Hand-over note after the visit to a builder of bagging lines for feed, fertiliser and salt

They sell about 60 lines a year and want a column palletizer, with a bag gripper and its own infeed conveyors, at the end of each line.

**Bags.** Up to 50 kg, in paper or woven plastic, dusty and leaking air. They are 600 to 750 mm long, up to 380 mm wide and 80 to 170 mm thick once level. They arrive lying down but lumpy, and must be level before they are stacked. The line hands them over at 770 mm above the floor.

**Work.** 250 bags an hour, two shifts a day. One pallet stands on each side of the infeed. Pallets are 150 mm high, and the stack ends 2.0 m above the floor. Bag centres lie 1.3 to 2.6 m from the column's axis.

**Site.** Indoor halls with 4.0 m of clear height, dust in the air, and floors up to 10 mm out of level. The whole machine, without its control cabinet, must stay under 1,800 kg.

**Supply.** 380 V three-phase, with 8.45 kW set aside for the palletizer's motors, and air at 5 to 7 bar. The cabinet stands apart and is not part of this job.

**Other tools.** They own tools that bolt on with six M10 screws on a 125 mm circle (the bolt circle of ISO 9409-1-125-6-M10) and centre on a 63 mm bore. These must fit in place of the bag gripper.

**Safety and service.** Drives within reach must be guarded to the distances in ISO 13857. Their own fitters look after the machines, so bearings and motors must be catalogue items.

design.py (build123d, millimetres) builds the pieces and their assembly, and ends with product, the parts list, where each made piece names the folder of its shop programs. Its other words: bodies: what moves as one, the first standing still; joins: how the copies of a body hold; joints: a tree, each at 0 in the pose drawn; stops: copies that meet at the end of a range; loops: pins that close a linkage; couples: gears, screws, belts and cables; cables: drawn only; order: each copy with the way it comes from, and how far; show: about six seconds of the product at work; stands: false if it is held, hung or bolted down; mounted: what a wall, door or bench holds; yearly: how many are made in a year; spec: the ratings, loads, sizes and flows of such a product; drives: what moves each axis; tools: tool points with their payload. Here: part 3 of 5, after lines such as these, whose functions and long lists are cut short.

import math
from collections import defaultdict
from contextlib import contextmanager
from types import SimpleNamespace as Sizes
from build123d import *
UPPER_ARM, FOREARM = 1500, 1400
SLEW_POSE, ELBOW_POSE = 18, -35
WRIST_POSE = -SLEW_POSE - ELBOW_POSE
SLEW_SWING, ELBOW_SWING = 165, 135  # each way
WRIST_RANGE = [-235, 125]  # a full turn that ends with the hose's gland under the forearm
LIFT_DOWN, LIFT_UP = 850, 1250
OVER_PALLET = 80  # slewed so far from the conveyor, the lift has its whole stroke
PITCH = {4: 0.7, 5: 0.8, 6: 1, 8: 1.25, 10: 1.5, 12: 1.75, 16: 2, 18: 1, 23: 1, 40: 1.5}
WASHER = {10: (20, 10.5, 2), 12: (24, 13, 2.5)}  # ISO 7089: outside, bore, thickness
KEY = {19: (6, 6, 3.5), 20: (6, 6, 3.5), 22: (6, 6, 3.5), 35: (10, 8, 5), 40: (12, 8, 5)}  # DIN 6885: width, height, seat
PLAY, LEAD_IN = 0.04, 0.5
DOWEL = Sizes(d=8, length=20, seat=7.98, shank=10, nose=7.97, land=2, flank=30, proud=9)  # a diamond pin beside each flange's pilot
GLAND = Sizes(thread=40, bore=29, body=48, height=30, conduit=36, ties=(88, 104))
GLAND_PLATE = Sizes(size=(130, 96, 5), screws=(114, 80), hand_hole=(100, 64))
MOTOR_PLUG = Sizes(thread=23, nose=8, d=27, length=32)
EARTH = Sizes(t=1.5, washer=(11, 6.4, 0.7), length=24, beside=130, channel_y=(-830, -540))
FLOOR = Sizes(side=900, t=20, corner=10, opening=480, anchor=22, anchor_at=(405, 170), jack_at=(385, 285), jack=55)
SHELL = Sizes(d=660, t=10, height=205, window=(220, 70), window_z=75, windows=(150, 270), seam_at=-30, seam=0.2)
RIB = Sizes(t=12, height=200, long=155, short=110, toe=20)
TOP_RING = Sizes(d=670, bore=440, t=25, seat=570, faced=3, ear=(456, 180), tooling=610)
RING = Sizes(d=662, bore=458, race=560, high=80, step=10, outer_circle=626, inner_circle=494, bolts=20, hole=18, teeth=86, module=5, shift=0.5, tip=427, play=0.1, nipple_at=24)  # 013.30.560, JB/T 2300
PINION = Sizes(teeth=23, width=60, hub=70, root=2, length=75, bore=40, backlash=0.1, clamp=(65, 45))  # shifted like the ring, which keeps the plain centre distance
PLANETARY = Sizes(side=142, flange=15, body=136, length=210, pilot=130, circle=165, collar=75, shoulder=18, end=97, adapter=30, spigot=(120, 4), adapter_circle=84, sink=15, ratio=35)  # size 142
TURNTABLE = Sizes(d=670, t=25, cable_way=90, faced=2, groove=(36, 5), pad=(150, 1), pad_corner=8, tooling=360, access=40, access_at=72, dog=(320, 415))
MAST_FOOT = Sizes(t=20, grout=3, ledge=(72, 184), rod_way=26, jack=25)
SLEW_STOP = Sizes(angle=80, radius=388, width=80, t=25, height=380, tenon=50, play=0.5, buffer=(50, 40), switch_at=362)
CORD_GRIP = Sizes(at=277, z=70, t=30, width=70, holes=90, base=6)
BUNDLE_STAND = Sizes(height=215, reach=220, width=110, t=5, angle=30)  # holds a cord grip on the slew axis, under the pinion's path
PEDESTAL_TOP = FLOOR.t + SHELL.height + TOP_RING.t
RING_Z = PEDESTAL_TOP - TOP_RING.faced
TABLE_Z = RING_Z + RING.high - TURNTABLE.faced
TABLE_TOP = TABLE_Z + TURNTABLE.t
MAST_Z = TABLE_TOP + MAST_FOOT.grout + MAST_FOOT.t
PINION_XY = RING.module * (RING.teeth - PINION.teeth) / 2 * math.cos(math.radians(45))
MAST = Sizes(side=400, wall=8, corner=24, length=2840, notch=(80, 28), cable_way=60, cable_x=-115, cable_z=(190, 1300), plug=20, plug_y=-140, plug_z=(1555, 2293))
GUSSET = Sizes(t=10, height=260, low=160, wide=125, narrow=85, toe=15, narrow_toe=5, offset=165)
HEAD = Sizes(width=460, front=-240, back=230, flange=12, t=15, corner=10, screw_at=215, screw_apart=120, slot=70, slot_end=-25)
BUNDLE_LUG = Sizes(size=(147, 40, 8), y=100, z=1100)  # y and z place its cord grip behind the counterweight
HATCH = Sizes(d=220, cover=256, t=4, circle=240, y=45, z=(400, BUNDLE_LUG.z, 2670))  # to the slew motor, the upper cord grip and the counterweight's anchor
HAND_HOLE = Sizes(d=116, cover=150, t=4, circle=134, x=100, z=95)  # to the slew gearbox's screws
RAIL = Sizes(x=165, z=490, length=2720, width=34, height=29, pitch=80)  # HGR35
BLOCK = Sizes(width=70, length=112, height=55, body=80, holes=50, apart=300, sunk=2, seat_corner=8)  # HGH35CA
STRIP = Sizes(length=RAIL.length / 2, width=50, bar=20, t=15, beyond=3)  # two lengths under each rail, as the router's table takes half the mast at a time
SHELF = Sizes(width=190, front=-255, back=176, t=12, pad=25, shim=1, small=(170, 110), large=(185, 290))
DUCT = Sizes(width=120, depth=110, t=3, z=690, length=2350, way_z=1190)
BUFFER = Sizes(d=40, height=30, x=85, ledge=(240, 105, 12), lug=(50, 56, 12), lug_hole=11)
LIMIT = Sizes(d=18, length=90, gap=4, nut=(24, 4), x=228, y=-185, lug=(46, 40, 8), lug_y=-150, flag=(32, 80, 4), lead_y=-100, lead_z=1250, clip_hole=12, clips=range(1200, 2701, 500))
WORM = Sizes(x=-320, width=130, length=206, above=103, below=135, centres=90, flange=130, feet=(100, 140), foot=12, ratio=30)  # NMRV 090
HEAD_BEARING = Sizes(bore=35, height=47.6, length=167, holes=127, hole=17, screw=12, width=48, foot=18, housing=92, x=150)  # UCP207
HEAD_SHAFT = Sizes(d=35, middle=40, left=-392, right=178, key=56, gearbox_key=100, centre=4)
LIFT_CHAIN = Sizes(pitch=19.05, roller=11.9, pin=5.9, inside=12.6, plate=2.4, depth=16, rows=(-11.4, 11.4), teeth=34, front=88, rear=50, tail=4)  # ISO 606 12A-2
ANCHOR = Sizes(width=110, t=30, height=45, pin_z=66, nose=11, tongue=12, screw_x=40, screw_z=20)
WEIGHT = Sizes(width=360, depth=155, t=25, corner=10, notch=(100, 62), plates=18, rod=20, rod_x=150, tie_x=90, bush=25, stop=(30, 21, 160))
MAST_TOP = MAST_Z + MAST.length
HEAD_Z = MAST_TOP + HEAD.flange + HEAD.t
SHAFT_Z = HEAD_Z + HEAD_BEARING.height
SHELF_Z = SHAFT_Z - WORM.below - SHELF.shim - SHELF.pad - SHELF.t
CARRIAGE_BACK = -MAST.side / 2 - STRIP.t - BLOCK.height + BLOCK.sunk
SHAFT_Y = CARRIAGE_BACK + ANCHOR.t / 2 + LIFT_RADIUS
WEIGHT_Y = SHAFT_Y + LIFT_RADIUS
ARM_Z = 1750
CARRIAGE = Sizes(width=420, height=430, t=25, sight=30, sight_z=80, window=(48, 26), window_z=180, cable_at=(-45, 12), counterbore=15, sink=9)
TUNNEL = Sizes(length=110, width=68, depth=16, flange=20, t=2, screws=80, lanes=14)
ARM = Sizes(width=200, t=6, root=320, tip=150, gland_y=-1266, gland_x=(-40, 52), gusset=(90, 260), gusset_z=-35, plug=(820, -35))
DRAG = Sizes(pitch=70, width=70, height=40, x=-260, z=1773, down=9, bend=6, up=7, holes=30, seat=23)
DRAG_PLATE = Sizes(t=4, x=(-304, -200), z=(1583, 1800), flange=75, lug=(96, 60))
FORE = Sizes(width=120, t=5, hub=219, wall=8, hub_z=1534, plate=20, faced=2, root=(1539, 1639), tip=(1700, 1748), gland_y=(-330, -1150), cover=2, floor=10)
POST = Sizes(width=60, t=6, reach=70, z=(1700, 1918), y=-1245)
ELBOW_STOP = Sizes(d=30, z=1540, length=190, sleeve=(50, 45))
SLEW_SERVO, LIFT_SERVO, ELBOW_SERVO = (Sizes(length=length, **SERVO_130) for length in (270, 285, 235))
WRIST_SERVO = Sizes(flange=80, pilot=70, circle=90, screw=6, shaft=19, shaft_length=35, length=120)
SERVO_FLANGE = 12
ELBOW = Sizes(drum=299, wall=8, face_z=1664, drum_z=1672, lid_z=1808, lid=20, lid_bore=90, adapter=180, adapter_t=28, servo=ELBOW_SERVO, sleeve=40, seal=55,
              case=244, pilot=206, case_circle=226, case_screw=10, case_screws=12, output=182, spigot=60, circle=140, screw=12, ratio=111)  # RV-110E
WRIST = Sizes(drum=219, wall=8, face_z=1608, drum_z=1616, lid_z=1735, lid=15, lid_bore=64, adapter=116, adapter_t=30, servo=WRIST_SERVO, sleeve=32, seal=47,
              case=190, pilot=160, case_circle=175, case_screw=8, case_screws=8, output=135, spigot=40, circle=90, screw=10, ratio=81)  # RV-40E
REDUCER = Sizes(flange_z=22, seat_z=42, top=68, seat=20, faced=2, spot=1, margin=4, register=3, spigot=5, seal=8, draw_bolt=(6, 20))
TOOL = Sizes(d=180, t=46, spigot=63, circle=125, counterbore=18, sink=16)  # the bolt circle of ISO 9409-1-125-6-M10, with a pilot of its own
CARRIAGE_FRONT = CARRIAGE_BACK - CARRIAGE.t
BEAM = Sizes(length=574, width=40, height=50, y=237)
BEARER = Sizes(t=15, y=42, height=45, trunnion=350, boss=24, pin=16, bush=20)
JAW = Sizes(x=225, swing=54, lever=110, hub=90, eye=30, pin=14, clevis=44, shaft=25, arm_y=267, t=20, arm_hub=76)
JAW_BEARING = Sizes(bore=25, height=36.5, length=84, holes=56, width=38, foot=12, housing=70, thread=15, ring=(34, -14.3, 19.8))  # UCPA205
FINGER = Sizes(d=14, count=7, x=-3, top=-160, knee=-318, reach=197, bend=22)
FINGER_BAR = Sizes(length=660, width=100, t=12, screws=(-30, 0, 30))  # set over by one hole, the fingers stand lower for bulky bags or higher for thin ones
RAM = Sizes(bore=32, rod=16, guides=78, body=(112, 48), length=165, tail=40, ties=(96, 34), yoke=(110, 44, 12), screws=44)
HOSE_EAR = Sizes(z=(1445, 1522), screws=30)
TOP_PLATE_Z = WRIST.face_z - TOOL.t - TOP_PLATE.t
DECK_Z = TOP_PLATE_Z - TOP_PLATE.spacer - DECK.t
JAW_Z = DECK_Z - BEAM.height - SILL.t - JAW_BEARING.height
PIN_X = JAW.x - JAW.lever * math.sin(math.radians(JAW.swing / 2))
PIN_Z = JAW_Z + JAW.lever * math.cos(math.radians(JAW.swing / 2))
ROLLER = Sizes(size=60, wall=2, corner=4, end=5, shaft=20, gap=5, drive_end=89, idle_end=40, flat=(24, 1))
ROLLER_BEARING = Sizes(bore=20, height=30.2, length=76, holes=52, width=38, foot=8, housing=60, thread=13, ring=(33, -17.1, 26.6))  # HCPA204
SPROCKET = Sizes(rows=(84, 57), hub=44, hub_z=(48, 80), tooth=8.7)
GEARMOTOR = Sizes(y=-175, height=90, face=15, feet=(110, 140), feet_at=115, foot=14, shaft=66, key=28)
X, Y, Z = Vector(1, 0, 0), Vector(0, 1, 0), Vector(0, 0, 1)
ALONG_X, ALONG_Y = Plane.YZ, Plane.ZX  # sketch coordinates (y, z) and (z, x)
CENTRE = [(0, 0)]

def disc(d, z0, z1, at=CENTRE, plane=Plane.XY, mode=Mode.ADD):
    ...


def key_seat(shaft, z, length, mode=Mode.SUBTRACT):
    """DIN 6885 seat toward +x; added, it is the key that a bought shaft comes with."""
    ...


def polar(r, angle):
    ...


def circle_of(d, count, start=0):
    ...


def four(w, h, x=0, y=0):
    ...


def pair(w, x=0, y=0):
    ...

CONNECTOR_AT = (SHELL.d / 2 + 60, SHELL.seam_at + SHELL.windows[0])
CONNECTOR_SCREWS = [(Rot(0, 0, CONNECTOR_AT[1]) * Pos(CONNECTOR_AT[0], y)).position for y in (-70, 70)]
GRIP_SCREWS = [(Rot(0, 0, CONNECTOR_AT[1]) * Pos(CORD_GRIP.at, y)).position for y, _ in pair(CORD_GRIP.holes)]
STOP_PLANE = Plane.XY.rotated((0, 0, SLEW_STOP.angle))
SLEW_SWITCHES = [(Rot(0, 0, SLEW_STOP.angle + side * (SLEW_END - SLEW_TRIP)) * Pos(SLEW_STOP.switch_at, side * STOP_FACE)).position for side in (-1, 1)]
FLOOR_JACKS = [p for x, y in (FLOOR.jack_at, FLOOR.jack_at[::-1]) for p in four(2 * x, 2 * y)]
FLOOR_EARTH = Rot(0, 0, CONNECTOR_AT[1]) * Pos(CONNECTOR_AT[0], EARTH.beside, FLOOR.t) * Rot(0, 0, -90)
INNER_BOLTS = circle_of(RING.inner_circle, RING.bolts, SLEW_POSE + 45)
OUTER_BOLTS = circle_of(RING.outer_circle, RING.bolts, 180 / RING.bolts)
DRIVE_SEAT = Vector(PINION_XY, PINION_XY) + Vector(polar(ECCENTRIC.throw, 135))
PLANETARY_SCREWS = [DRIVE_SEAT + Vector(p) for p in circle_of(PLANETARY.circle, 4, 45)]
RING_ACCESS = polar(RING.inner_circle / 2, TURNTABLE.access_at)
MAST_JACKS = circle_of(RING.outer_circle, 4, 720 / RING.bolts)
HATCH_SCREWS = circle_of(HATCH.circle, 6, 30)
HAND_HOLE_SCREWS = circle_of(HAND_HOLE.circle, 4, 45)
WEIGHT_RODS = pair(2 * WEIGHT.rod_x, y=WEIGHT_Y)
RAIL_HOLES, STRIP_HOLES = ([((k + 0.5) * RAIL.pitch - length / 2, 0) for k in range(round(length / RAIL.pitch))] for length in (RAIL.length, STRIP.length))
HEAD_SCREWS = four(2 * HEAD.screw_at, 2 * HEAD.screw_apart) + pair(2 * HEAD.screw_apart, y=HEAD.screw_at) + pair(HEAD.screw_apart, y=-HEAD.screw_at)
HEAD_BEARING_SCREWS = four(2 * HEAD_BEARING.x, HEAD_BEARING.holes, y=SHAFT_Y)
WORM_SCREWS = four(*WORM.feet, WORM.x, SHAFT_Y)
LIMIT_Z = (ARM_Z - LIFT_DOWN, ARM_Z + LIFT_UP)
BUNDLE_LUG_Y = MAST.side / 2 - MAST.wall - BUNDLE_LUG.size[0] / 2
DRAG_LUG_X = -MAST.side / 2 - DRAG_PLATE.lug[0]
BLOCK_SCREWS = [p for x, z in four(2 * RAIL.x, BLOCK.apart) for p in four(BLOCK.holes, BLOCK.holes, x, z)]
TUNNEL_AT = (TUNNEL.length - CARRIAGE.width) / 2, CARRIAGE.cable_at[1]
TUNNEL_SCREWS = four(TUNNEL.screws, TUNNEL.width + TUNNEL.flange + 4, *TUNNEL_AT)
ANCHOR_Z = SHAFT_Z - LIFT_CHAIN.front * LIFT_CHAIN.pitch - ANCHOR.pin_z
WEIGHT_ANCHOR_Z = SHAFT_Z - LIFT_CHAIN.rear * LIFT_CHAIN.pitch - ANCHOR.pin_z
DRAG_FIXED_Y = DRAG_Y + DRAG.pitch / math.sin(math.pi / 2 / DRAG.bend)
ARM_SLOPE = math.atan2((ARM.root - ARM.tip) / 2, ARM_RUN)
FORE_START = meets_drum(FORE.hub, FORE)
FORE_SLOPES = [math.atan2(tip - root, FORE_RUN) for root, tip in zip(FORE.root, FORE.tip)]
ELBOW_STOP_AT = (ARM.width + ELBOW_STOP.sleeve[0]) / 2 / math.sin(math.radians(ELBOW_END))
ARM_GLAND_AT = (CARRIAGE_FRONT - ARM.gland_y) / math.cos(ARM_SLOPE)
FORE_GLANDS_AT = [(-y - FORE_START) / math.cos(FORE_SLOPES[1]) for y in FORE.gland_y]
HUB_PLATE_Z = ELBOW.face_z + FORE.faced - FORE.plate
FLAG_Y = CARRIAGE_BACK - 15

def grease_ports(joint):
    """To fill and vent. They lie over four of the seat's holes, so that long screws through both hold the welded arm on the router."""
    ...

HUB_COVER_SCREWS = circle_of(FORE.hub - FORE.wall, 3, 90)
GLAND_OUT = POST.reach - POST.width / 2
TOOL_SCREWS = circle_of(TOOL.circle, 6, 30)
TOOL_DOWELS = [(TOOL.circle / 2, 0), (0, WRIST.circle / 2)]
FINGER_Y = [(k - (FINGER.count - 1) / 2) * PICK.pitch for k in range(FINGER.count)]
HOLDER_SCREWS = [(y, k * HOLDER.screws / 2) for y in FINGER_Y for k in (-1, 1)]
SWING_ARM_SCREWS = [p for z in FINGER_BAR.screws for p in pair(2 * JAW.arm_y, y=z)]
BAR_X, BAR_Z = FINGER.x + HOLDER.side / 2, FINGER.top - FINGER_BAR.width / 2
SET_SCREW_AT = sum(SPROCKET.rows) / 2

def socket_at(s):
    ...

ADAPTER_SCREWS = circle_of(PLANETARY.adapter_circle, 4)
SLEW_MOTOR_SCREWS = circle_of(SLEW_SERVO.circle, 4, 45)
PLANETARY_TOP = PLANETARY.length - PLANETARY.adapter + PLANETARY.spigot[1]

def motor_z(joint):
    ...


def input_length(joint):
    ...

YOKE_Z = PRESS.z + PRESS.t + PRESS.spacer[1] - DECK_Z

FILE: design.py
def make_gearmotor_shaft():
    with BuildPart() as part:
        disc(ROLLER.shaft, -68, GEARMOTOR.shaft)
        disc(90, -50, -20)
        key_seat(ROLLER.shaft, GEARMOTOR.shaft - 3 - GEARMOTOR.key / 2, GEARMOTOR.key, Mode.ADD)
    return part.part


# ================================================================ Pieces
BLACK, YELLOW, GREY, PALE = "#26272a paint", "#e6b212 paint", "#8b8e8a paint", "#b4b6b2 paint"
STEEL, STAINLESS, ALLOY = "mild steel S235", "stainless steel 304", "aluminium 6061-T6"
S355, HARD_ALLOY = "structural steel S355", "aluminium 7075-T6"
C45, GEAR_STEEL, SHAFTING = "steel C45", "alloy steel 42CrMo4", "hardened shaft steel"
PIECES = {}


def made(material, finish, names):
    for name in names.split(", "):
        PIECES[name] = {"folder": name.lower().replace(" ", "_"), "material": material, "finish": finish}


def bought(name, what, finish, material, grams=None, threads=()):
    PIECES[name] = {"bought": what, "finish": finish, "material": material, **({"grams": grams} if grams else {}), **({"threads": threads} if threads else {})}


def threads(d, z0, z1, at=CENTRE, plane=Plane.XY, male=False):
    ends = lambda p, z: list(plane.from_local_coords((*tuple(p)[:2], z)))
    return [{"male": male, "d": d, "pitch": PITCH[d], "from": ends(p, z0), "to": ends(p, z1)} for p in at]


made(STEEL, BLACK, "Floor plate, Pedestal shell, Pedestal ring, Long rib, Short rib, Turntable, Mast foot, Mast tube, Wide gusset, Narrow gusset, Low gusset, Rail strip, Head flange, Head plate, "
     "Drive shelf, Gearbox pad, Small shelf gusset, Large shelf gusset, Cable duct, Hatch cover, Hand hole cover, Buffer ledge, Drag chain lug, Switch lug, Weight stop, Weight plate, Weight hanger")
made(STEEL, YELLOW, "Carriage plate, Arm side, Arm top, Arm bottom, Arm gusset, Drag chain bracket, Limit flag, Buffer lug, Elbow drum, Elbow seat, Elbow lid, Forearm hub, Hub plate, Hub cover, "
     "Hub floor, Forearm side, Forearm top, Forearm bottom, Hose post, Wrist drum, Wrist seat, Wrist lid, Cable tunnel, Gland plate, Long guard, Long comb, Guard end, Guard bracket")
made(STEEL, GREY, "Long drive channel, Long idle channel, Short drive channel, Short idle channel, Stand pad, Leg, Drive leg, Leg cap, Leg sole, Narrow upper rail, "
     "Narrow lower rail, Wide upper rail, Wide lower rail, Long stretcher, Short stretcher, Stretcher end, Motor tray, Tray brace, Cover back")
made(STEEL, PALE, "Short guard, Short comb, Sensor tab, Drive cover, Cover floor, Guide plate, Guide rod")
made(STEEL, "zinc steel", "Foot plate, Foot boss, Guide nut plate, Stand rod, Eye post, Eye hood, Hose ear")
made(S355, BLACK, "Stop post")
made(S355, YELLOW, "Elbow stop pin")
made(S355, "blackened steel", "Eccentric sleeve")
made(GEAR_STEEL, "blackened steel", "Slew pinion")
made(C45, "blackened steel", "Head shaft, Chain anchor, Jaw shaft, Jaw lever")
made(SHAFTING, "steel", "Weight rod, Press rod")
made(ALLOY, "aluminium", "Elbow adapter, Wrist adapter, Gripper top plate, Gripper spacer, Gripper deck, Cross beam, Cylinder bearer, Bearing sill, Finger bar, Finger holder, Press spacer, Cross clamp")
made(HARD_ALLOY, "aluminium", "Swing arm")
made(ALLOY, "black paint", "Tool flange")
made(STAINLESS, "stainless steel", "Gearbox shim, Finger, Press plate, Square roller, Round roller, Square roller end, Round roller end, Square roller shaft, Round roller shaft, Side guide, End stop, Stop cheek, Stop bar")
made(STEEL, BLACK, "Bundle stand, Bundle lug")
PIECES["Grey guard end"] = {**PIECES["Guard end"], "finish": PALE}
PIECES["Grey guard bracket"] = {**PIECES["Guard bracket"], "finish": PALE}

SLEWING_RING = "sealed four-point slewing ring 013.30.560, precision grade with centring diameters, outer ring tapped M16, 86 inner teeth, module 5, shift +0.5"
PLANETARY_UNIT = "planetary gearbox size 142 for pinion drives, 35:1, 840 N m, 3 arcmin, plain 40 mm shaft in taper roller bearings for 14 kN"
WORM_UNIT = "worm gearbox NMRV 090, 30:1, servo flange"
LINEAR_GUIDE = "linear guide HGR35 with HGH35CA blocks"
DRAG_CHAIN = "drag chain 32 x 54, pitch 70"
JAW_CYLINDER = "round air cylinder 63 x 100, front trunnion, clevis, flow controls and reed switches, 10 bar"
PRESS_CYLINDER = "compact guided air cylinder 32 x 125, flow controls and reed switches, 1 to 10 bar"
bought("Inner ring", SLEWING_RING, "blackened steel", "steel", 46000)
bought("Outer ring", SLEWING_RING, BLACK, "steel", 49000, threads(16, RING.high, RING.high - 32, OUTER_BOLTS))
bought("Planetary case", PLANETARY_UNIT, "aluminium", "steel", 11500, threads(8, PLANETARY_TOP, PLANETARY_TOP - 20, ADAPTER_SCREWS))
bought("Planetary adapter", "motor adapter plate, size 142 to servo flange 130", "aluminium", "aluminium", None, threads(8, 0, -20, SLEW_MOTOR_SCREWS))
bought("Planetary output", PLANETARY_UNIT, "steel", "steel", 4700)
bought("Planetary sun", PLANETARY_UNIT, "steel", "steel", 800)
bought("Worm case", WORM_UNIT, "aluminium", "aluminium", 7000, threads(8, WORM.flange, WORM.flange - 18, [(z - WORM.centres, x) for z, x in circle_of(LIFT_SERVO.circle, 4, 45)], ALONG_Y))
bought("Worm wheel", WORM_UNIT, "steel", "bronze", 4400)

bought("Worm", WORM_UNIT, "steel", "steel", 1600)
for axis, joint, what, grams in (("Elbow", ELBOW, "cycloidal reducer RV-110E, 111:1, with main bearings and output seal", (7400, 9400, 600)),
                                 ("Wrist", WRIST, "cycloidal reducer RV-40E, 81:1, with main bearings and output seal", (4200, 4700, 400))):
    bought(f"{axis} reducer case", what, "blackened steel", "steel", grams[0])
    bought(f"{axis} reducer output", what, "blackened steel", "steel", grams[1], threads(joint.screw, 0, 24, circle_of(joint.circle, 6)))
    bought(f"{axis} input gear", what, "steel", "steel", grams[2])
    bought(f"{axis} seal", f"radial shaft seal {joint.sleeve} x {joint.seal} x {REDUCER.seal}", "black rubber", "rubber NBR")
for axis, servo, what, grams in (("Slew", SLEW_SERVO, "AC servo motor 380 V 2.3 kW, 15 N m, 1500 rpm, 24 V spring brake 16 N m, absolute encoder", (10000, 3900)),
                                 ("Lift", LIFT_SERVO, "AC servo motor 380 V 3.1 kW, 15 N m, 2000 rpm, 24 V spring brake, absolute encoder", (10600, 4200)),
                                 ("Elbow", ELBOW_SERVO, "AC servo motor 380 V 1.5 kW, 7.2 N m, 2000 rpm, 24 V spring brake 10 N m, absolute encoder", (7100, 2500)),
                                 ("Wrist", WRIST_SERVO, "AC servo motor 380 V 750 W, 2.4 N m, 3000 rpm, absolute encoder", (2100, 800))):
    bought(f"{axis} motor", what, "black paint", "aluminium", grams[0], threads(MOTOR_PLUG.thread, 0, -MOTOR_PLUG.nose, plane=Plane(socket_at(servo), z_dir=Y)))
    bought(f"{axis} rotor", what, "steel", "steel", grams[1], threads(REDUCER.draw_bolt[0], -servo.shaft_length, REDUCER.draw_bolt[1] - servo.shaft_length))
bought("Guide rail", LINEAR_GUIDE, "steel", "steel", 17500)
bought("Guide block", LINEAR_GUIDE, "steel", "steel", 1450, threads(8, BLOCK.height, BLOCK.height - 12, four(BLOCK.holes, BLOCK.holes)))
bought("Head bearing", "pillow block ball bearing UCP207", "dark grey paint", "cast iron", 1600)
for name, block, number, grams in (("Roller bearing", ROLLER_BEARING, "HCPA204", 600), ("Jaw bearing", JAW_BEARING, "UCPA205", 800)):
    bought(name, f"tapped-base pillow block ball bearing {number}", "black paint", "cast iron", grams, threads(10, -block.height, block.thread - block.height, [p[::-1] for p in pair(block.holes)], ALONG_Y))
bought("Clamping set", "keyless shaft-hub clamp 25 x 50 x 20, 380 N m", "blackened steel", "steel", 250)
bought("Pinion clamp", "self-centring keyless shaft-hub clamp 40 x 65 x 45, 1400 N m", "blackened steel", "steel", 650)
bought("Mast grout", "steel-filled epoxy chocking resin, pourable", BLACK, "epoxy", 1500)
bought("Head sprocket", "duplex sprocket 12A-2, 34 hardened teeth, bore 40 with keyway", "steel", "steel", None, threads(8, -35, -HEAD_SHAFT.middle / 2, [(0, 32)], ALONG_X))
bought("Twin sprocket", "double simplex sprocket 10A, 13 hardened teeth, bore 20", "steel", "steel", None, threads(8, SPROCKET.hub / 2, ROLLER.shaft / 2, [(0, SET_SCREW_AT)], ALONG_X))
bought("Motor sprocket", "simplex sprocket 10A, 13 hardened teeth, bore 20 with keyway", "steel", "steel", None, threads(8, -SPROCKET.hub / 2, -ROLLER.shaft / 2, [(0, SET_SCREW_AT)], ALONG_X))
bought("Lift chain", "duplex roller chain 12A-2, 155 links", "#6b6c6e paint", "steel", 9300)
bought("Long loop", "roller chain 10A, 28 links", "steel", "steel", 450)
bought("Short loop", "roller chain 10A, 26 links", "steel", "steel", 420)
bought("Flattener drive chain", "roller chain 10A, 52 links, for the flattener", "steel", "steel", 840)
bought("Pickup drive chain", "roller chain 10A, 52 links, for the pick-up conveyor", "steel", "steel", 840)
bought("Drag link", DRAG_CHAIN + ", link", "black plastic", "PA6-GF30")
bought("Drag chain end", DRAG_CHAIN + ", end link with strain relief", "black plastic", "PA6-GF30", None, threads(6, DRAG.seat, DRAG.seat - 9, pair(DRAG.holes, y=DRAG.pitch / 2)))
bought("Weight bush", "sintered bronze bush 20 x 25 x 25", "bronze", "sintered bronze")
bought("Trunnion bush", "sintered bronze bush 16 x 20 x 15", "bronze", "sintered bronze")
bought("Buffer", "rubber buffer 40 x 30 with M8 stud", "black rubber", "rubber NR", 60, threads(8, 0, -10, male=True))
bought("Slew buffer", "rubber buffer 50 x 40 with M8 stud, 100 J", "black rubber", "rubber NR", 120, PIECES["Buffer"]["threads"])
bought("Elbow buffer", "polyurethane buffer sleeve 30 x 50 x 45", "black rubber", "TPU")
bought("Motor plug", "keyed hybrid servo connector M23, 630 V 30 A", "zinc steel", "zinc", 70, threads(MOTOR_PLUG.thread, 0, -MOTOR_PLUG.nose, male=True))
bought("Cord grip", "cord grip, block clamp for a 50 mm bundle", "black plastic", "PP")
for name, hole in (("Small grommet", MAST.plug), ("Grommet", MAST.cable_way), ("Large grommet", TURNTABLE.cable_way)):
    bought(name, f"cable grommet for a {hole} mm hole", "black rubber", "rubber EPDM")
bought("Cable clip", "screw-on clip for two 4 mm cables", "black plastic", "PA6")
bought("Earth lug", "earth ring terminal M6, 6 mm2", "tin", "copper")
bought("Toothed washer", "toothed lock washer DIN 6798 A 6.4", "zinc steel", "steel")
bought("Limit switch", "inductive proximity switch M18 x 1, 24 V, 8 mm range, PNP, normally closed", "chrome", "brass", 90, threads(LIMIT.d, 0, -LIMIT.length, male=True))
bought("Switch nut", "lock nut M18 x 1 for a proximity switch", "chrome", "brass", None, threads(LIMIT.d, 0, LIMIT.nut[1]))
bought("Access plug", "blanking plug 40", "black rubber", "rubber EPDM")
bought("Cable tie", "cable tie 4.8 x 200", "white plastic", "PA6")
bought("Plug", "blanking plug 20", "black rubber", "rubber EPDM")
bought("Arm plug", "blanking plug 20, yellow", "#e6b212 plastic", "rubber EPDM")
bought("Gland", "cable and conduit gland M40 x 1.5 with a split insert", "black plastic", "PA6", 45, threads(GLAND.thread, 0, -8, male=True))
bought("Jaw cylinder", JAW_CYLINDER, "aluminium", "aluminium", 1100)
bought("Jaw piston", JAW_CYLINDER, "chrome", "steel", 750)
bought("Press cylinder", PRESS_CYLINDER, "aluminium", "aluminium", 1900, threads(8, 0, -18, four(*RAM.ties)))
bought("Press piston", PRESS_CYLINDER, "chrome", "steel", 1400, threads(8, YOKE_Z, YOKE_Z + RAM.yoke[2], pair(RAM.screws)))
bought("Clevis pin", "hardened clevis pin 14 x 49, grooved", "zinc steel", "steel")
bought("Ball bushing", "linear ball bushing 20 in a square housing", "aluminium", "aluminium", 220)
bought("Valve block", "manifold with three 5/2 double-solenoid valves 24 V 3 W, pilot check valves, silencers and one pressure regulator", "#9aa3c0 paint", "aluminium", 1050)
bought("Distributor", "sensor and valve distributor box 24 V, IP67", "black plastic", "PBT-GF30", 130)
bought("Conveyor socket", "hybrid connector box 400 V 10 A and 24 V, IP65", "grey plastic", "PBT-GF30", 150)
bought("Base connector", "heavy-duty modular connector size 24 B, 500 V 40 A, with signal, earth and air modules", "grey paint", "aluminium", 700)
bought("Photo-eye", "through-beam photoelectric sensor 24 V", "black plastic", "PBT-GF30", 60, threads(4, 0, 10, pair(25)))
bought("Gearmotor", "foot-mounted gear motor 380 V 400 W, 10:1, 25 N m", "black paint", "aluminium", 11500)
bought("Gearmotor shaft", PIECES["Gearmotor"]["bought"], "steel", "steel", 1500)
for name, shaft, length in (("Sprocket key", HEAD_SHAFT.middle, HEAD_SHAFT.key), ("Gearbox key", HEAD_SHAFT.d, HEAD_SHAFT.gearbox_key)):
    bought(name, f"parallel key DIN 6885 A {KEY[shaft][0]} x {KEY[shaft][1]} x {length}", "steel", "steel")
bought("Dowel", f"hardened diamond locating pin {DOWEL.d} x {DOWEL.length}, shank m6, nose {DOWEL.nose}", "steel", "steel")
PIECES["Clip"] = {"bought": "DIN6799 12"}
STANDARDS = {"Cap screw": "ISO4762", "Button screw": "ISO7380", "Bolt": "ISO4017", "Set screw": "ISO4026", "Stud": "ROD", "Nut": "ISO4032", "Washer": "ISO7089"}

# ================================================================ Where each copy goes, in the order of assembly
PLACES, BODIES = defaultdict(list), defaultdict(list, ground=[])
JOINS, JOINTS, COUPLES, LOOPS, ORDER = [], [], [], [], []
BENCHES = [ORDER]
WORLD = Location()
SLEWED = Rot(0, 0, SLEW_POSE)
FOLDED = SLEWED * Pos(0, -UPPER_ARM) * Rot(0, 0, ELBOW_POSE)
HAND = FOLDED * Pos(0, -FOREARM) * Rot(0, 0, WRIST_POSE)
LOWER_GRIP = Pos(0, 0, FLOOR.t + BUNDLE_STAND.height - CORD_GRIP.t / 2) * Rot(0, 0, BUNDLE_STAND.angle)
UPPER_GRIP = SLEWED * Pos(0, BUNDLE_LUG.y, MAST_Z + BUNDLE_LUG.z)


def spot(x=0, y=0, z=0, up=Z, along=None):
    return Plane((x, y, z), x_dir=along or (Y if abs(up.X) > 0.9 else X), z_dir=up).location


def spots(points, z, up=Z):
    return [spot(*tuple(p)[:2], z, up) for p in points]


def point(frame, at=(0, 0, 0)):
    return [round(v, 3) for v in (frame * Pos(*at)).position]


def way(frame, direction=Z):
    return [round(v, 6) for v in (frame * Pos(*direction)).position - frame.position]


def place(name, body, *places):
    kind, _, size = name.rpartition(" ")
    if kind in STANDARDS:
        PIECES[name] = {"bought": f"{STANDARDS[kind]} {size}"}
    copies = [f"{name}-{len(PLACES[name]) + k + 1}" for k in range(len(places))]
    PLACES[name] += places
    BODIES[body] += copies
    return copies


def step(copies, frame, come, travel):
    """come: the way from which they arrive, or a list of moves from their place outward."""
    BENCHES[-1].append({"put": copies, **({"path": [way(frame, move) for move in come]} if isinstance(come, list) else {"from": way(frame, come), "travel": travel})})


def put(name, body, frame, where, come=None, travel=60, to=(), by="weld"):
    """Copies at places in a frame, arriving from come or along their own z, and joined to others."""
    places = [frame * p for p in (where if isinstance(where, list) else [where])]
    copies, alike = place(name, body, *places), defaultdict(list)
    for copy, p in zip(copies, places):
        alike[tuple(way(p)) if come is None else ()].append(copy)
    for own, some in alike.items():
        step(some, *((WORLD, own) if own else (frame, come)), travel)
    JOINS.extend([copy, other, by] for copy in copies for other in to)
    return copies


def screw(name, body, frame, where):
    return put(name, body, frame, where, travel=int(name.rpartition("x")[2]) + 25)


def unit(frame, come, travel, *parts):
    """The parts (name, body, place) of one bought unit, put in one step."""
    copies = [place(*part)[0] for part in parts]
    step(copies, frame, come, travel)
    return copies


@contextmanager
def bench(name, frame, come, travel=100):
    """What is put inside is built aside, then brought in as one."""
    BENCHES.append([])
    yield
    steps = BENCHES.pop()
    BENCHES[-1].append({"group": name, "steps": steps})
    step(["@" + name], frame, come, travel)


def joint(name, kind, on, moves, frame, span=None, **more):
    JOINTS.append({"name": name, "type": kind, "on": on, "moves": moves, "at": point(frame), "axis": way(frame), **({"range": span} if span else {}), **more})


def fit_servo(axis, servo, body, frame, screws, reducer=None):
    rotor = f"{axis.lower()} rotor"
    parts = (f"{axis} motor", body, frame), (f"{axis} rotor", rotor, frame)
    if reducer:
        with bench(f"{axis.lower()} motor", frame, Z, 220):
            unit(frame, Z, 90, *parts)
            put(f"{axis} input gear", rotor, frame, spot(), -Z, 80)
            screw("Cap screw M6x110", rotor, frame, spot(z=-input_length(reducer), up=-Z))
    else:
        unit(frame, Z, 90, *parts)
    screw(screws, body, frame, spots(circle_of(servo.circle, 4, 45), SERVO_FLANGE))
    put("Motor plug", body, frame, spot(*socket_at(servo), Y), travel=30)
    joint(rotor, "hinge", body, rotor, frame)


def fit_limit_switch(body, face, seat):
    """seat: how far behind the sensing face its lock nut bears."""
    put("Limit switch", body, face, spot(), travel=LIMIT.length)
    put("Switch nut", body, face, spot(z=-seat), travel=seat + 5)


def fit_earth_lug(frame):
    put("Earth lug", "ground", frame, spot())
    put("Toothed washer", "ground", frame, spot(z=EARTH.t))
    screw("Cap screw M6x16", "ground", frame, spot(z=EARTH.t + EARTH.washer[2]))


def fit_upright_grip(body, frame, facing, come):
    """A cord grip round the frame's z axis; facing: the way from its base to the bundle."""
    base = spot(*(facing * -CORD_GRIP.z), facing, Z)
    put("Cord grip", body, frame, base, come, 100)
    screw("Cap screw M6x16", body, frame * base, spots([p[::-1] for p in pair(CORD_GRIP.holes)], CORD_GRIP.base))


def radial(angle, r, z, t, aside=0):
    """An upright gusset that points outward."""
    return Rot(0, 0, angle) * spot(r, aside + t / 2, z, -Y)


def build_pedestal():
    floor = put("Floor plate", "ground", WORLD, spot())
    shell = put("Pedestal shell", "ground", WORLD, Pos(0, 0, FLOOR.t) * Rot(0, 0, SHELL.seam_at), to=floor)  # MAG fillet welds throughout
    put("Long rib", "ground", WORLD, [radial(a, SHELL.d / 2, FLOOR.t, RIB.t) for a in (30, 150, 210, 330)], Z, 220, floor + shell)
    put("Short rib", "ground", WORLD, [radial(a, SHELL.d / 2, FLOOR.t, RIB.t) for a in (90, 270)], Z, 220, floor + shell)
    put("Bundle stand", "ground", LOWER_GRIP, spot(CORD_GRIP.z, -BUNDLE_STAND.width / 2, CORD_GRIP.t / 2, Y), Z, 220, floor)
    put("Pedestal ring", "ground", WORLD, spot(z=PEDESTAL_TOP - TOP_RING.t), to=shell)
    screw(f"Set screw M16x{FLOOR.jack}", "ground", WORLD, spots(FLOOR_JACKS, FLOOR.jack))  # they level the pedestal before it is anchored
    put("Nut M16", "ground", WORLD, spots(FLOOR_JACKS, FLOOR.t))
    post = radial(SLEW_STOP.angle, SLEW_STOP.radius, 0, SLEW_STOP.t)
    put("Stop post", "ground", post, spot(), Y, 270)
    screw("Cap screw M8x35", "ground", STOP_PLANE.location, spot(SLEW_STOP.radius + SLEW_STOP.width / 2 + 35, 0, PEDESTAL_TOP - TOP_RING.t / 2, X))
    put("Slew buffer", "ground", post, [spot(0, TABLE_TOP, 0, -Z), spot(0, TABLE_TOP, SLEW_STOP.t)])
    for face in spots(SLEW_SWITCHES, TABLE_Z - LIMIT.gap):
        fit_limit_switch("ground", face, TABLE_Z - LIMIT.gap - PEDESTAL_TOP)
    put("Cord grip", "ground", Rot(0, 0, CONNECTOR_AT[1]), spot(CORD_GRIP.at, 0, FLOOR.t), [X * -200, Z * 260])
    put("Cap screw M6x16", "ground", WORLD, spots(GRIP_SCREWS, FLOOR.t + CORD_GRIP.base), [Z * 25, Vector(polar(-200, CONNECTOR_AT[1])), Z * 260])
    fit_upright_grip("ground", LOWER_GRIP, -X, Z)
    fit_earth_lug(FLOOR_EARTH)
    put("Base connector", "ground", Rot(0, 0, CONNECTOR_AT[1]), spot(CONNECTOR_AT[0], 0, FLOOR.t), travel=260)
    screw("Cap screw M6x16", "ground", WORLD, spots(CONNECTOR_SCREWS, FLOOR.t + 6))
    unit(WORLD, Z, 100, ("Inner ring", "ground", SLEWED * Pos(0, 0, RING_Z) * Rot(0, 0, 45)), ("Outer ring", "mast", SLEWED * Pos(0, 0, RING_Z)))
    screw("Bolt M16x90", "ground", WORLD, spots(INNER_BOLTS, RING_Z + RING.high - RING.step))
    joint("slew", "hinge", "ground", "mast", Pos(0, 0, RING_Z + RING.high / 2), [-SLEW_SWING - SLEW_POSE, SLEW_SWING - SLEW_POSE])


def weld_mast():
    half = MAST.side / 2
    foot = put("Mast foot", "mast", SLEWED, spot(z=MAST_Z - MAST_FOOT.t))
    put("Weight stop", "mast", SLEWED, spots(WEIGHT_RODS, MAST_Z), to=foot)
    mast = put("Mast tube", "mast", SLEWED, spot(z=MAST_Z), travel=200, to=foot)
    for a in (0, 90, 180):
        out = Vector(polar(1, a))
        put("Wide gusset", "mast", SLEWED, radial(a, half, MAST_Z, GUSSET.t), out, 150, foot + mast)
        if a != 90:
            for name, side in (("Narrow gusset", 1), ("Low gusset", -1)):
                put(name, "mast", SLEWED, radial(a, half, MAST_Z, GUSSET.t, side * out.X * GUSSET.offset), out, 150, foot + mast)
    for z, _ in pair(STRIP.length, RAIL.z + RAIL.length / 2):  # stitch welded; the outer seam fills the groove over the tube's corner
        put("Rail strip", "mast", SLEWED, [spot(side * RAIL.x, -half, z, -Y, Z * side) for side in (-1, 1)], travel=150, to=mast)
    put("Switch lug", "mast", SLEWED, [spot(half + LIMIT.lug[0] / 2, LIMIT.lug_y, z, Y) for z in LIMIT_Z], X, to=mast)
    put("Bundle lug", "mast", SLEWED, spot(-CORD_GRIP.z, BUNDLE_LUG_Y, MAST_Z + BUNDLE_LUG.z, -X), [Y * (HATCH.y - BUNDLE_LUG_Y), X * MAST.side], to=mast)  # welded through its hatch
    put("Head flange", "mast", SLEWED, spot(z=MAST_TOP), to=mast)
    shelf = put("Drive shelf", "mast", SLEWED, spot(WORM.x, SHAFT_Y, SHELF_Z), -X, 150, mast)
    put("Gearbox pad", "mast", SLEWED, spot(WORM.x, SHAFT_Y, SHELF_Z + SHELF.t), travel=120, to=shelf)
    put("Small shelf gusset", "mast", SLEWED, spot(-half, SHAFT_Y + GUSSET.t / 2, SHELF_Z, -Y, -X), -X, 200, mast + shelf)
    put("Large shelf gusset", "mast", SLEWED, spot(-half, GUSSET.offset, SHELF_Z, -Y, -X), -X, 200, mast + shelf)
    put("Cable duct", "mast", SLEWED, spot(MAST.cable_x, half + DUCT.depth, DUCT.z, Z, -Y), Y, 150, mast)
    put("Buffer ledge", "mast", SLEWED, spot(0, -half - BUFFER.ledge[1] / 2, BUFFER_Z - BUFFER.ledge[2]), -Y, 150, mast)
    put("Drag chain lug", "mast", SLEWED, spot(DRAG_LUG_X, DRAG_FIXED_Y + DRAG.seat, DRAG.z + (DRAG.pitch + DRAG_PLATE.lug[1]) / 2, -Z, Y), -X, 200, mast)


def fit_mast_cable_ways():
    half = MAST.side / 2
    put("Grommet", "mast", SLEWED, spot(MAST.cable_x, half, MAST_Z + MAST.cable_z[0], Y), to=["Mast tube-1"], by="press")
    put("Grommet", "mast", SLEWED, spot(MAST.cable_x - DUCT.width / 2, half + DUCT.depth / 2, DUCT.z + DUCT.way_z, -X), to=["Cable duct-1"], by="press")
    put("Grommet", "mast", SLEWED, spot(MAST.cable_x, half - MAST.wall, MAST_Z + MAST.cable_z[1], -Y), to=["Mast tube-1"], by="press")
    put("Small grommet", "mast", SLEWED, spot(half, BUNDLE_LUG.y, MAST_Z + LIMIT.lead_z, X), to=["Mast tube-1"], by="press")
    fit_upright_grip("mast", UPPER_GRIP, X, [Vector(CORD_GRIP.z, HATCH.y - BUNDLE_LUG.y), X * MAST.side])
    clips = [spot(half, LIMIT.lead_y - LIMIT.clip_hole, z, X) for z in LIMIT.clips]
    put("Cable clip", "mast", SLEWED, clips)
    screw("Cap screw M4x10", "mast", SLEWED, [clip * Pos(0, 0, 2) for clip in clips])


def close_mast():
    for z in HATCH.z:
        hatch = SLEWED * spot(MAST.side / 2, HATCH.y, MAST_Z + z, X)
        put("Hatch cover", "mast", hatch, spot())
        screw("Button screw M6x12", "mast", hatch, spots(HATCH_SCREWS, HATCH.t))
    hatch = SLEWED * spot(HAND_HOLE.x, MAST.side / 2, MAST_Z + HAND_HOLE.z, Y)
    put("Hand hole cover", "mast", hatch, spot())
    screw("Button screw M6x12", "mast", hatch, spots(HAND_HOLE_SCREWS, HAND_HOLE.t))


def build_slew_drive():
    """It is fitted and its mesh is set in the open, before the mast is lowered over it."""
    p, z = PLANETARY, TABLE_TOP - TURNTABLE.pad[1]
    drive = SLEWED * Pos(PINION_XY, PINION_XY, z)
    motor, pinion = drive * Pos(0, 0, p.length) * Rot(0, 0, 90), drive * Pos(0, 0, -p.shoulder - PINION.length) * Rot(0, 0, 45)
    table = put("Turntable", "mast", SLEWED, spot(z=TABLE_Z), travel=100)
    put("Large grommet", "mast", SLEWED, spot(z=TABLE_TOP), to=table, by="press")
    with bench("slew gearbox", WORLD, Z, 150):
        output = unit(WORLD, Z, 100, ("Planetary case", "mast", drive), ("Planetary output", "pinion", drive), ("Planetary sun", "slew rotor", motor))[1]
        put("Eccentric sleeve", "mast", SLEWED, Pos(DRIVE_SEAT + Z * z) * Rot(0, 0, -45), -Z, 120)
        wheel = put("Slew pinion", "pinion", pinion, spot(), -Z, 100)
        put("Pinion clamp", "pinion", pinion, spot(z=PINION.clamp[1] / 2, up=-Z), to=wheel + [output], by="clamp")
    screw("Cap screw M10x35", "mast", SLEWED, spots(PLANETARY_SCREWS, z + p.flange))
    put("Planetary adapter", "mast", motor, spot())
    screw("Cap screw M8x25", "mast", motor, spots(ADAPTER_SCREWS, -p.sink))
    fit_servo("Slew", SLEW_SERVO, "mast", motor, "Cap screw M8x25")
    joint("pinion", "hinge", "mast", "pinion", drive)
    COUPLES.append({"follows": "pinion", "drive": "slew", "ratio": -RING.teeth / PINION.teeth, "between": ["Slew pinion-1", "Inner ring-1"]})
    COUPLES.append({"follows": "slew rotor", "drive": "pinion", "ratio": p.ratio, "between": ["Planetary sun-1", "Planetary output-1"], "unit": True})


def build_mast():
    with bench("mast", WORLD, Z, 520):
        weld_mast()
        screw(f"Set screw M12x{MAST_FOOT.jack}", "mast", SLEWED, spots(MAST_JACKS, TABLE_TOP + MAST_FOOT.jack))
        for x in (-RAIL.x, RAIL.x):
            rail = SLEWED * spot(x, -MAST.side / 2 - STRIP.t, RAIL.z + RAIL.length / 2, -Y, Z)
            put("Guide rail", "mast", rail, spot(), travel=150)
            screw("Cap screw M8x30", "mast", rail, spots(RAIL_HOLES, RAIL.height - 12))
            for z, _ in pair(BLOCK.apart, ARM_Z - RAIL.z - RAIL.length / 2):
                put("Guide block", "carriage", rail, spot(z), X, 1800)
        put("Buffer", "mast", SLEWED, spots(pair(2 * BUFFER.x, y=CARRIAGE_BACK - CARRIAGE.t / 2), BUFFER_Z))
        for z in LIMIT_Z:
            fit_limit_switch("mast", SLEWED * spot(LIMIT.x, LIMIT.y, z, -Y), LIMIT.lug_y - LIMIT.y)
        put("Plug", "mast", SLEWED, [spot(-MAST.side / 2, MAST.plug_y, MAST_Z + z, -X) for z in MAST.plug_z], to=["Mast tube-1"], by="press")
        fit_mast_cable_ways()
        put("Weight rod", "mast", SLEWED, spots(WEIGHT_RODS, MAST_Z), travel=3000)
        screw("Cap screw M8x35", "mast", SLEWED, spots(WEIGHT_RODS, MAST_Z - MAST_FOOT.t, -Z))
    ORDER.append({"put": place("Mast grout", "mast", SLEWED * Pos(0, 0, TABLE_TOP)), "in_place": "poured"})  # between foam dams, on release agent; the bolts are drawn up when it has set
    for at in spots(OUTER_BOLTS, MAST_Z):
        screw("Bolt M16x70", "mast", SLEWED, at)
    put("Access plug", "mast", SLEWED, spot(*RING_ACCESS, MAST_Z), to=["Mast foot-1"], by="press")


def build_lift():
    top = SLEWED * Pos(0, WEIGHT_Y, WEIGHT_ANCHOR_Z - ANCHOR.screw_z)
    stack = WEIGHT.plates * WEIGHT.t
    with bench("counterweight", WORLD, Z, 1600):
        for k in range(WEIGHT.plates):
            sheet = put("Weight plate", "counterweight", top, spot(z=-(k + 1) * WEIGHT.t), -Z)
            if k == 0:
                put("Weight hanger", "counterweight", top, spot(0, ANCHOR.t / 2 + HEAD.t, ANCHOR.height / 2 + 10, -Y), Z, to=sheet)
            if k in (0, WEIGHT.plates - 1):
                put("Weight bush", "counterweight", top, spots(pair(2 * WEIGHT.rod_x), -(k + 1) * WEIGHT.t), -Z, to=sheet, by="press")
        put("Stud M16x510", "counterweight", top, spots(pair(2 * WEIGHT.tie_x), 40), travel=560)
        put("Nut M16", "counterweight", top, spots(pair(2 * WEIGHT.tie_x), 0) + spots(pair(2 * WEIGHT.tie_x), -stack, -Z), travel=80)
        put("Chain anchor", "counterweight", top, spot(0, ANCHOR.t / 2, ANCHOR.screw_z, -Y), -Y, 120)
        screw("Bolt M12x40", "counterweight", top, [spot(x, ANCHOR.t / 2 + HEAD.t, 2 * ANCHOR.screw_z, Y) for x, _ in pair(2 * ANCHOR.screw_x)])
    put("Head plate", "mast", SLEWED, spot(z=HEAD_Z - HEAD.t))
    screw("Cap screw M10x25", "mast", SLEWED, spots(HEAD_SCREWS, HEAD_Z))
    shaft, gearbox = SLEWED * spot(0, SHAFT_Y, SHAFT_Z, X), SLEWED * Pos(WORM.x, SHAFT_Y, SHAFT_Z)
    motor = gearbox * spot(0, WORM.flange, -WORM.centres, Y)
    with bench("head shaft", WORLD, Z, 150):
        put("Head shaft", "head shaft", shaft, spot())
        put("Sprocket key", "head shaft", shaft, spot(), X)
        put("Head sprocket", "head shaft", shaft, spot(), travel=250)
        screw("Set screw M8x12", "head shaft", shaft, spot(-(HEAD_SHAFT.middle - PLAY) / 2 - 12, 0, 32, -X))
        for side in (-1, 1):
            put("Head bearing", "mast", shaft, spot(z=side * HEAD_BEARING.x), Z * side, 300)
        put("Gearbox key", "head shaft", shaft, spot(z=WORM.x), X, 120)
    put("Washer M12", "mast", SLEWED, spots(HEAD_BEARING_SCREWS, HEAD_Z + HEAD_BEARING.foot))
    screw("Cap screw M12x35", "mast", SLEWED, spots(HEAD_BEARING_SCREWS, HEAD_Z + HEAD_BEARING.foot + WASHER[12][2]))
    put("Gearbox shim", "mast", gearbox, spot(z=-WORM.below - SHELF.shim), -X, 200)
    with bench("lift drive", SLEWED, -X, 200):
        unit(WORLD, Z, 100, ("Worm case", "mast", gearbox), ("Worm wheel", "head shaft", shaft * Pos(0, 0, WORM.x)), ("Worm", "lift rotor", motor))
        fit_servo("Lift", LIFT_SERVO, "mast", motor, "Cap screw M8x25")
    screw("Bolt M12x65", "mast", SLEWED, spots(WORM_SCREWS, SHELF_Z, -Z))
    for x, y in four(*WORM.feet):
        put("Nut M12", "mast", gearbox, spot(x, y, WORM.foot - WORM.below), [Z * 18, X * math.copysign(32, x), Y * -300])
    joint("lift", "slide", "mast", "carriage", SLEWED * Pos(0, CARRIAGE_BACK, ARM_Z), [-LIFT_DOWN, LIFT_UP], after={"slew": OVER_PALLET})
    joint("counterweight", "slide", "mast", "counterweight", top, [-LIFT_UP, LIFT_DOWN])
    joint("head shaft", "hinge", "mast", "head shaft", shaft)
    per_degree = LIFT_CHAIN.teeth * LIFT_CHAIN.pitch / 360
    COUPLES.append({"follows": "head shaft", "drive": "lift", "ratio": -1 / per_degree, "between": ["Head sprocket-1", "Chain anchor-2"], "belt": "Lift chain-1"})
    COUPLES.append({"follows": "counterweight", "drive": "lift", "ratio": -1, "cable": True})
    COUPLES.append({"follows": "lift rotor", "drive": "head shaft", "ratio": WORM.ratio, "between": ["Worm-1", "Worm wheel-1"], "unit": True})


def weld_drum(axis, sizes, body, frame):
    shell = put(f"{axis} drum", body, frame, spot(z=sizes.drum_z))
    put(f"{axis} seat", body, frame, spot(z=sizes.face_z + REDUCER.seat_z - REDUCER.faced), -Z, 80, shell)
    put(f"{axis} lid", body, frame, spot(z=sizes.lid_z), to=shell)


def fit_reducer(axis, sizes, body, frame, moves, turned_frame, case_screws, motor_screws):
    name, motor, lid = axis.lower(), frame * Pos(0, 0, motor_z(sizes)), sizes.lid_z + sizes.lid - REDUCER.spot
    unit(WORLD, -Z, 220, (f"{axis} reducer case", body, frame * Pos(0, 0, sizes.face_z)), (f"{axis} reducer output", moves, turned_frame * Pos(0, 0, sizes.face_z)))
    screw(case_screws, body, frame, spots(circle_of(sizes.case_circle, sizes.case_screws), sizes.face_z + REDUCER.flange_z, -Z))
    adapter = put(f"{axis} adapter", body, frame, spot(z=lid), travel=250)
    put(f"{axis} seal", body, frame, spot(z=lid + 4), travel=250, to=adapter, by="press")
    fit_servo(axis, sizes.servo, body, motor, motor_screws, sizes)
    screw("Set screw M8x12", body, frame, spots(grease_ports(sizes), lid))  # the drum holds the grease; flanges and plugs take liquid sealant
    COUPLES.append({"follows": f"{name} rotor", "drive": name, "ratio": sizes.ratio, "between": [f"{axis} input gear-1", f"{axis} reducer output-1"], "unit": True})

def sloping(y, z, slope, top):
    """A box beam's top or bottom plate that starts at y, z and rises toward -y."""
    return spot(0, y, z, Vector(0, math.sin(slope), math.cos(slope)) * (-1 if top else 1), Vector(0, -math.cos(slope), math.sin(slope)))


BUFFER_Z = ARM_Z - CARRIAGE.height / 2 - LIFT_DOWN - BUFFER.height
TOP_BUFFER_Z = MAST_TOP - LIFT_UP - BUFFER.height
ARM_TOP = SLEWED * sloping(CARRIAGE_FRONT, ARM_Z + ARM.root / 2, -ARM_SLOPE, True)
FORE_TOP = FOLDED * sloping(-FORE_START, FORE.root[1], FORE_SLOPES[1], True)
HOSE_POST = FOLDED * spot(-FORE.width / 2, POST.y - POST.width / 2, POST.z[0], Y, -X)
EAR = HAND * spot(JAW.x - POST.width / 2, -BEAM.y - BEAM.width / 2, HOSE_EAR.z[1], X, -Y)
ARM_GLAND, LEAD_GLAND = (ARM_TOP * spot(ARM_GLAND_AT, -x, -raised, -Z) for x, raised in zip(ARM.gland_x, (GLAND_PLATE.size[2], 0)))
FORE_GLANDS = [FORE_TOP * spot(at, 0, -GLAND_PLATE.size[2], -Z) for at in FORE_GLANDS_AT]
POST_GLAND = HOSE_POST * spot(GLAND_OUT, POST.z[1] - POST.z[0], POST.width / 2, Y)
EAR_GLAND = EAR * spot(GLAND_OUT, HOSE_EAR.z[1] - HOSE_EAR.z[0] - POST.t, POST.width / 2, -Y)


def fit_gland_plate(body, gland):
    put("Gland plate", body, gland, spot(z=-GLAND_PLATE.size[2]))
    screw("Cap screw M5x10", body, gland, spots(four(*GLAND_PLATE.screws), 0))
    put("Gland", body, gland, spot())


def fit_dowel(body, frame, at, face_z, up, seat):
    """Pressed into a face, with its lands square to the line from the pilot: the pilot centres, the pin only clocks."""
    mouth = spot(*at, face_z, up, Z.cross(Vector(at)).normalized())
    put("Dowel", body, frame, mouth * Pos(0, 0, DOWEL.proud - DOWEL.length), to=seat, by="press")


def build_arm():
    face, elbow, wrist = SLEWED * spot(0, CARRIAGE_BACK, ARM_Z, -Y), SLEWED * Pos(0, -UPPER_ARM), FOLDED * Pos(0, -FOREARM)
    with bench("upper arm", SLEWED, -Y, 250):
        weld_drum("Elbow", ELBOW, "carriage", elbow)
        sides = put("Arm side", "carriage", SLEWED, [spot(x, CARRIAGE_FRONT, ARM_Z, -X, -Y) for x, _ in pair(ARM.width - ARM.t, ARM.t / 2)], Y, to=["Elbow drum-1"])
        carriage = put("Carriage plate", "carriage", face, spot(), -Z, to=sides)
        put("Arm bottom", "carriage", SLEWED, sloping(CARRIAGE_FRONT, ARM_Z - ARM.root / 2, ARM_SLOPE, False), -Z, 200, sides + carriage + ["Elbow drum-1"])
        put("Arm top", "carriage", WORLD, ARM_TOP, Z, 200, sides + carriage + ["Elbow lid-1"])
        for side, web in zip((-1, 1), sides):
            put("Arm gusset", "carriage", SLEWED, spot(side * ARM.width / 2, CARRIAGE_FRONT, ARM_Z + ARM.gusset_z + side * GUSSET.t / 2, Z * -side, X * side), X * side, 120, carriage + [web])
        put("Drag chain bracket", "carriage", SLEWED, spot(DRAG_PLATE.x[1], CARRIAGE_FRONT - DRAG_PLATE.t, DRAG_PLATE.z[0], Z, Y), -X, to=carriage)
        put("Limit flag", "carriage", SLEWED, spot(CARRIAGE.width / 2, FLAG_Y, ARM_Z - LIMIT.flag[1] / 2), X, to=carriage)
        lugs = pair(2 * BUFFER.x, y=CARRIAGE_BACK + BUFFER.lug[1] / 2)
        put("Buffer lug", "carriage", SLEWED, spots(lugs, TOP_BUFFER_Z - BUFFER.lug[2]), Y, to=carriage)
        put("Buffer", "carriage", SLEWED * Pos(0, BUFFER.lug_hole), spots(lugs, TOP_BUFFER_Z))
        for side, web in zip((-1, 1), sides):
            put("Arm plug", "carriage", SLEWED, spot(side * ARM.width / 2, CARRIAGE_FRONT - ARM.plug[0], ARM_Z + ARM.plug[1], X * side), to=[web], by="press")
        put("Chain anchor", "carriage", face, spot(0, ANCHOR_Z - ARM_Z, -ANCHOR.t), -Z, 130)
        screw("Cap screw M12x50", "carriage", face, spots(pair(2 * ANCHOR.screw_x, y=ANCHOR_Z + ANCHOR.screw_z - ARM_Z), CARRIAGE.t))
        put("Large grommet", "carriage", face, spot(*CARRIAGE.cable_at, up=-Z), to=carriage, by="press")
        put("Cable tunnel", "carriage", face, spot(-CARRIAGE.width / 2, TUNNEL_AT[1], 0, X, -Z), -Z)
        screw("Bolt M6x12", "carriage", face, spots(TUNNEL_SCREWS, -TUNNEL.t, -Z))
        fit_gland_plate("carriage", ARM_GLAND)
        put("Gland", "carriage", WORLD, LEAD_GLAND)
    screw("Cap screw M8x25", "carriage", face, spots(BLOCK_SCREWS, CARRIAGE.t - CARRIAGE.sink))
    ORDER.append({"put": place("Lift chain", "mast", SLEWED * spot(0, SHAFT_Y, SHAFT_Z, X)), "in_place": "threaded"})
    close_mast()
    fit_reducer("Elbow", ELBOW, "carriage", elbow, "forearm", FOLDED, "Cap screw M10x35", "Cap screw M8x55")
    with bench("forearm", WORLD, -Z, 150):
        weld_drum("Wrist", WRIST, "forearm", wrist)
        sides = put("Forearm side", "forearm", FOLDED, [spot(x, -FORE_START, FORE.root[0], -X, -Y) for x, _ in pair(FORE.width - FORE.t, FORE.t / 2)], Y, to=["Wrist drum-1"])
        hub = put("Forearm hub", "forearm", FOLDED, spot(z=FORE.hub_z), Y, to=sides)
        chords = put("Forearm bottom", "forearm", FOLDED, sloping(-FORE_START, FORE.root[0], FORE_SLOPES[0], False), -Z, 200, sides + hub + ["Wrist drum-1"])
        chords += put("Forearm top", "forearm", WORLD, FORE_TOP, Z, 200, sides + hub + ["Wrist lid-1"])
        put("Hub floor", "forearm", FOLDED, spot(z=FORE.root[0] + (FORE.t - FORE.floor) / 2), -Z, to=hub)
        hub_plate = put("Hub plate", "forearm", FOLDED, spot(z=HUB_PLATE_Z), travel=120, to=hub)
        pin = put("Elbow stop pin", "forearm", FOLDED, spot(0, -ELBOW_STOP_AT, ELBOW_STOP.z), travel=150, to=chords)
        put("Hose post", "forearm", HOSE_POST, spot(), X, to=sides[:1])
        fit_dowel("forearm", FOLDED, (0, ELBOW.circle / 2), ELBOW.face_z, Z, hub_plate)
        put("Elbow buffer", "forearm", FOLDED, spot(0, -ELBOW_STOP_AT, ELBOW_STOP.z + ELBOW_STOP.length - ELBOW_STOP.sleeve[1] - 5), to=pin, by="press")
        for gland in FORE_GLANDS:
            fit_gland_plate("forearm", gland)
        put("Gland", "forearm", WORLD, POST_GLAND)
    put("Cap screw M12x40", "forearm", FOLDED, spots(circle_of(ELBOW.circle, 6), HUB_PLATE_Z, -Z), travel=160)
    put("Hub cover", "forearm", FOLDED, spot(z=FORE.hub_z - FORE.cover), -Z)
    screw("Cap screw M4x10", "forearm", FOLDED, spots(HUB_COVER_SCREWS, FORE.hub_z - FORE.cover, -Z))
    fit_reducer("Wrist", WRIST, "forearm", wrist, "hand", HAND, "Cap screw M8x35", "Cap screw M6x55")
    with bench("tool flange", WORLD, -Z):
        flange = put("Tool flange", "hand", HAND, spot(z=WRIST.face_z - TOOL.t))
        for at, z, come in zip(TOOL_DOWELS, (WRIST.face_z - TOOL.t, WRIST.face_z), (-Z, Z)):
            fit_dowel("hand", HAND, at, z, come, flange)
    screw("Cap screw M10x45", "hand", HAND, spots(circle_of(WRIST.circle, 6), WRIST.face_z - TOOL.t + TOOL.sink, -Z))
    put("Gripper top plate", "hand", HAND, spot(z=TOP_PLATE_Z), -Z)
    screw("Cap screw M10x35", "hand", HAND, spots(TOOL_SCREWS, TOP_PLATE_Z, -Z))
    joint("elbow", "hinge", "carriage", "forearm", elbow * Pos(0, 0, ELBOW.face_z), [-ELBOW_SWING - ELBOW_POSE, ELBOW_SWING - ELBOW_POSE])
    joint("wrist", "hinge", "forearm", "hand", wrist * Pos(0, 0, WRIST.face_z), WRIST_RANGE)


DRAG_LINKS = DRAG.down + DRAG.bend + DRAG.up
DRAG_STEP = 180 / DRAG.bend


def drag_bends(lift):
    """How far each hinge of the drag chain is bent with the carriage at that height."""
    turn = [DRAG_STEP * min(max(k + 0.5 - DRAG.down + lift / 2 / DRAG.pitch, 0), DRAG.bend) for k in range(-1, DRAG_LINKS)]
    return [a - b for a, b in zip(turn, turn[1:])]


def build_drag_chain():
    link, body, links = SLEWED * Pos(DRAG.x, DRAG_FIXED_Y, DRAG.z + DRAG.pitch) * Rot(-90, 0, 0), "mast", []
    ends = [(body, link)]
    for k, bend in enumerate(drag_bends(0), 1):
        link, name = link * Pos(0, DRAG.pitch) * Rot(bend, 0, 0), f"drag link {k}"
        links += place("Drag link", name, link)
        joint(name, "hinge", body, name, link * spot(up=X), [-1.5 * DRAG_STEP - bend, 8 - bend], limp=True)
        body = name
    ends.append(("carriage", link * Pos(0, DRAG.pitch)))
    LOOPS.append({"between": [body, "carriage"], "at": point(ends[1][1]), "axis": way(SLEWED, X)})
    for body, end in ends:
        put("Drag chain end", body, end, spot(), -Z, 80)
        screw("Button screw M6x12", body, end, spots(pair(DRAG.holes, y=DRAG.pitch / 2), DRAG.seat + DRAG_PLATE.t))
    ORDER.extend({"put": [link], "in_place": "opened"} for link in links)


def clamp_hub(name, body, shaft, z, outward):
    """A lever or arm on a jaw shaft, at whatever angle it is set to."""
    hub = put(name, body, shaft, spot(z=z - JAW.t / 2), outward, 320)
    put("Clamping set", body, shaft, spot(z=z, up=outward), travel=320, to=hub + [f"Jaw shaft-{len(PLACES['Jaw shaft'])}"], by="clamp")


def build_jaw(side, frame):
    body = f"{side} jaw"
    jaw = frame * Pos(JAW.x, 0, JAW_Z) * Rot(0, -JAW.swing, 0)
    shaft, bar = jaw * spot(up=-Y), jaw * spot(BAR_X, 0, BAR_Z, X)
    with bench(body, frame, Vector(JAW.x - PIN_X, 0, JAW_Z - PIN_Z).normalized(), 150):
        put("Jaw shaft", body, shaft, spot())
        clamp_hub("Jaw lever", body, shaft, 0, Z)
        for end in (-1, 1):
            put("Jaw bearing", "hand", frame, spot(JAW.x, -end * BEAM.y, JAW_Z, Y * -end, X * -end), travel=80)
            clamp_hub("Swing arm", body, shaft, end * JAW.arm_y, Z * end)
        put("Finger bar", body, bar, spot(), -Z, 80)
        screw("Cap screw M8x25", body, bar, spots(SWING_ARM_SCREWS, 0, -Z))
        put("Finger holder", body, jaw, [spot(FINGER.x, y, BAR_Z) for y in FINGER_Y], -X, 80)
        put("Finger", body, jaw, [spot(FINGER.x, y, BAR_Z) for y in FINGER_Y], -Z, 120)
        screw("Cap screw M6x30", body, bar, spots(HOLDER_SCREWS, FINGER_BAR.t))
    holes = four(JAW_BEARING.holes, 2 * BEAM.y, JAW.x)
    put("Washer M10", "hand", frame, spots(holes, DECK_Z))
    screw("Cap screw M10x80", "hand", frame, spots(holes, DECK_Z + WASHER[10][2]))
    trunnion, pin = frame * Pos(BEARER.trunnion, 0, PIN_Z), frame * spot(PIN_X, -JAW.clevis / 2, PIN_Z, -Y, -Z)
    unit(frame, X, 150, ("Jaw cylinder", f"{side} cylinder", trunnion), ("Jaw piston", f"{side} piston", trunnion))
    put("Clevis pin", f"{side} piston", pin, spot())
    put("Clip", f"{side} piston", pin, spot(z=-JAW.clevis - 1.52), -X)
    joint(body, "hinge", "hand", body, frame * spot(JAW.x, 0, JAW_Z, Y), [0, JAW.swing])
    joint(f"{side} cylinder", "hinge", "hand", f"{side} cylinder", trunnion * spot(up=Y), [-2, 8])
    joint(f"{side} piston", "slide", f"{side} cylinder", f"{side} piston", trunnion * spot(up=X), [0, 100])
    LOOPS.append({"between": [f"{side} piston", body], "at": point(frame, (PIN_X, 0, PIN_Z)), "axis": way(frame, Y)})
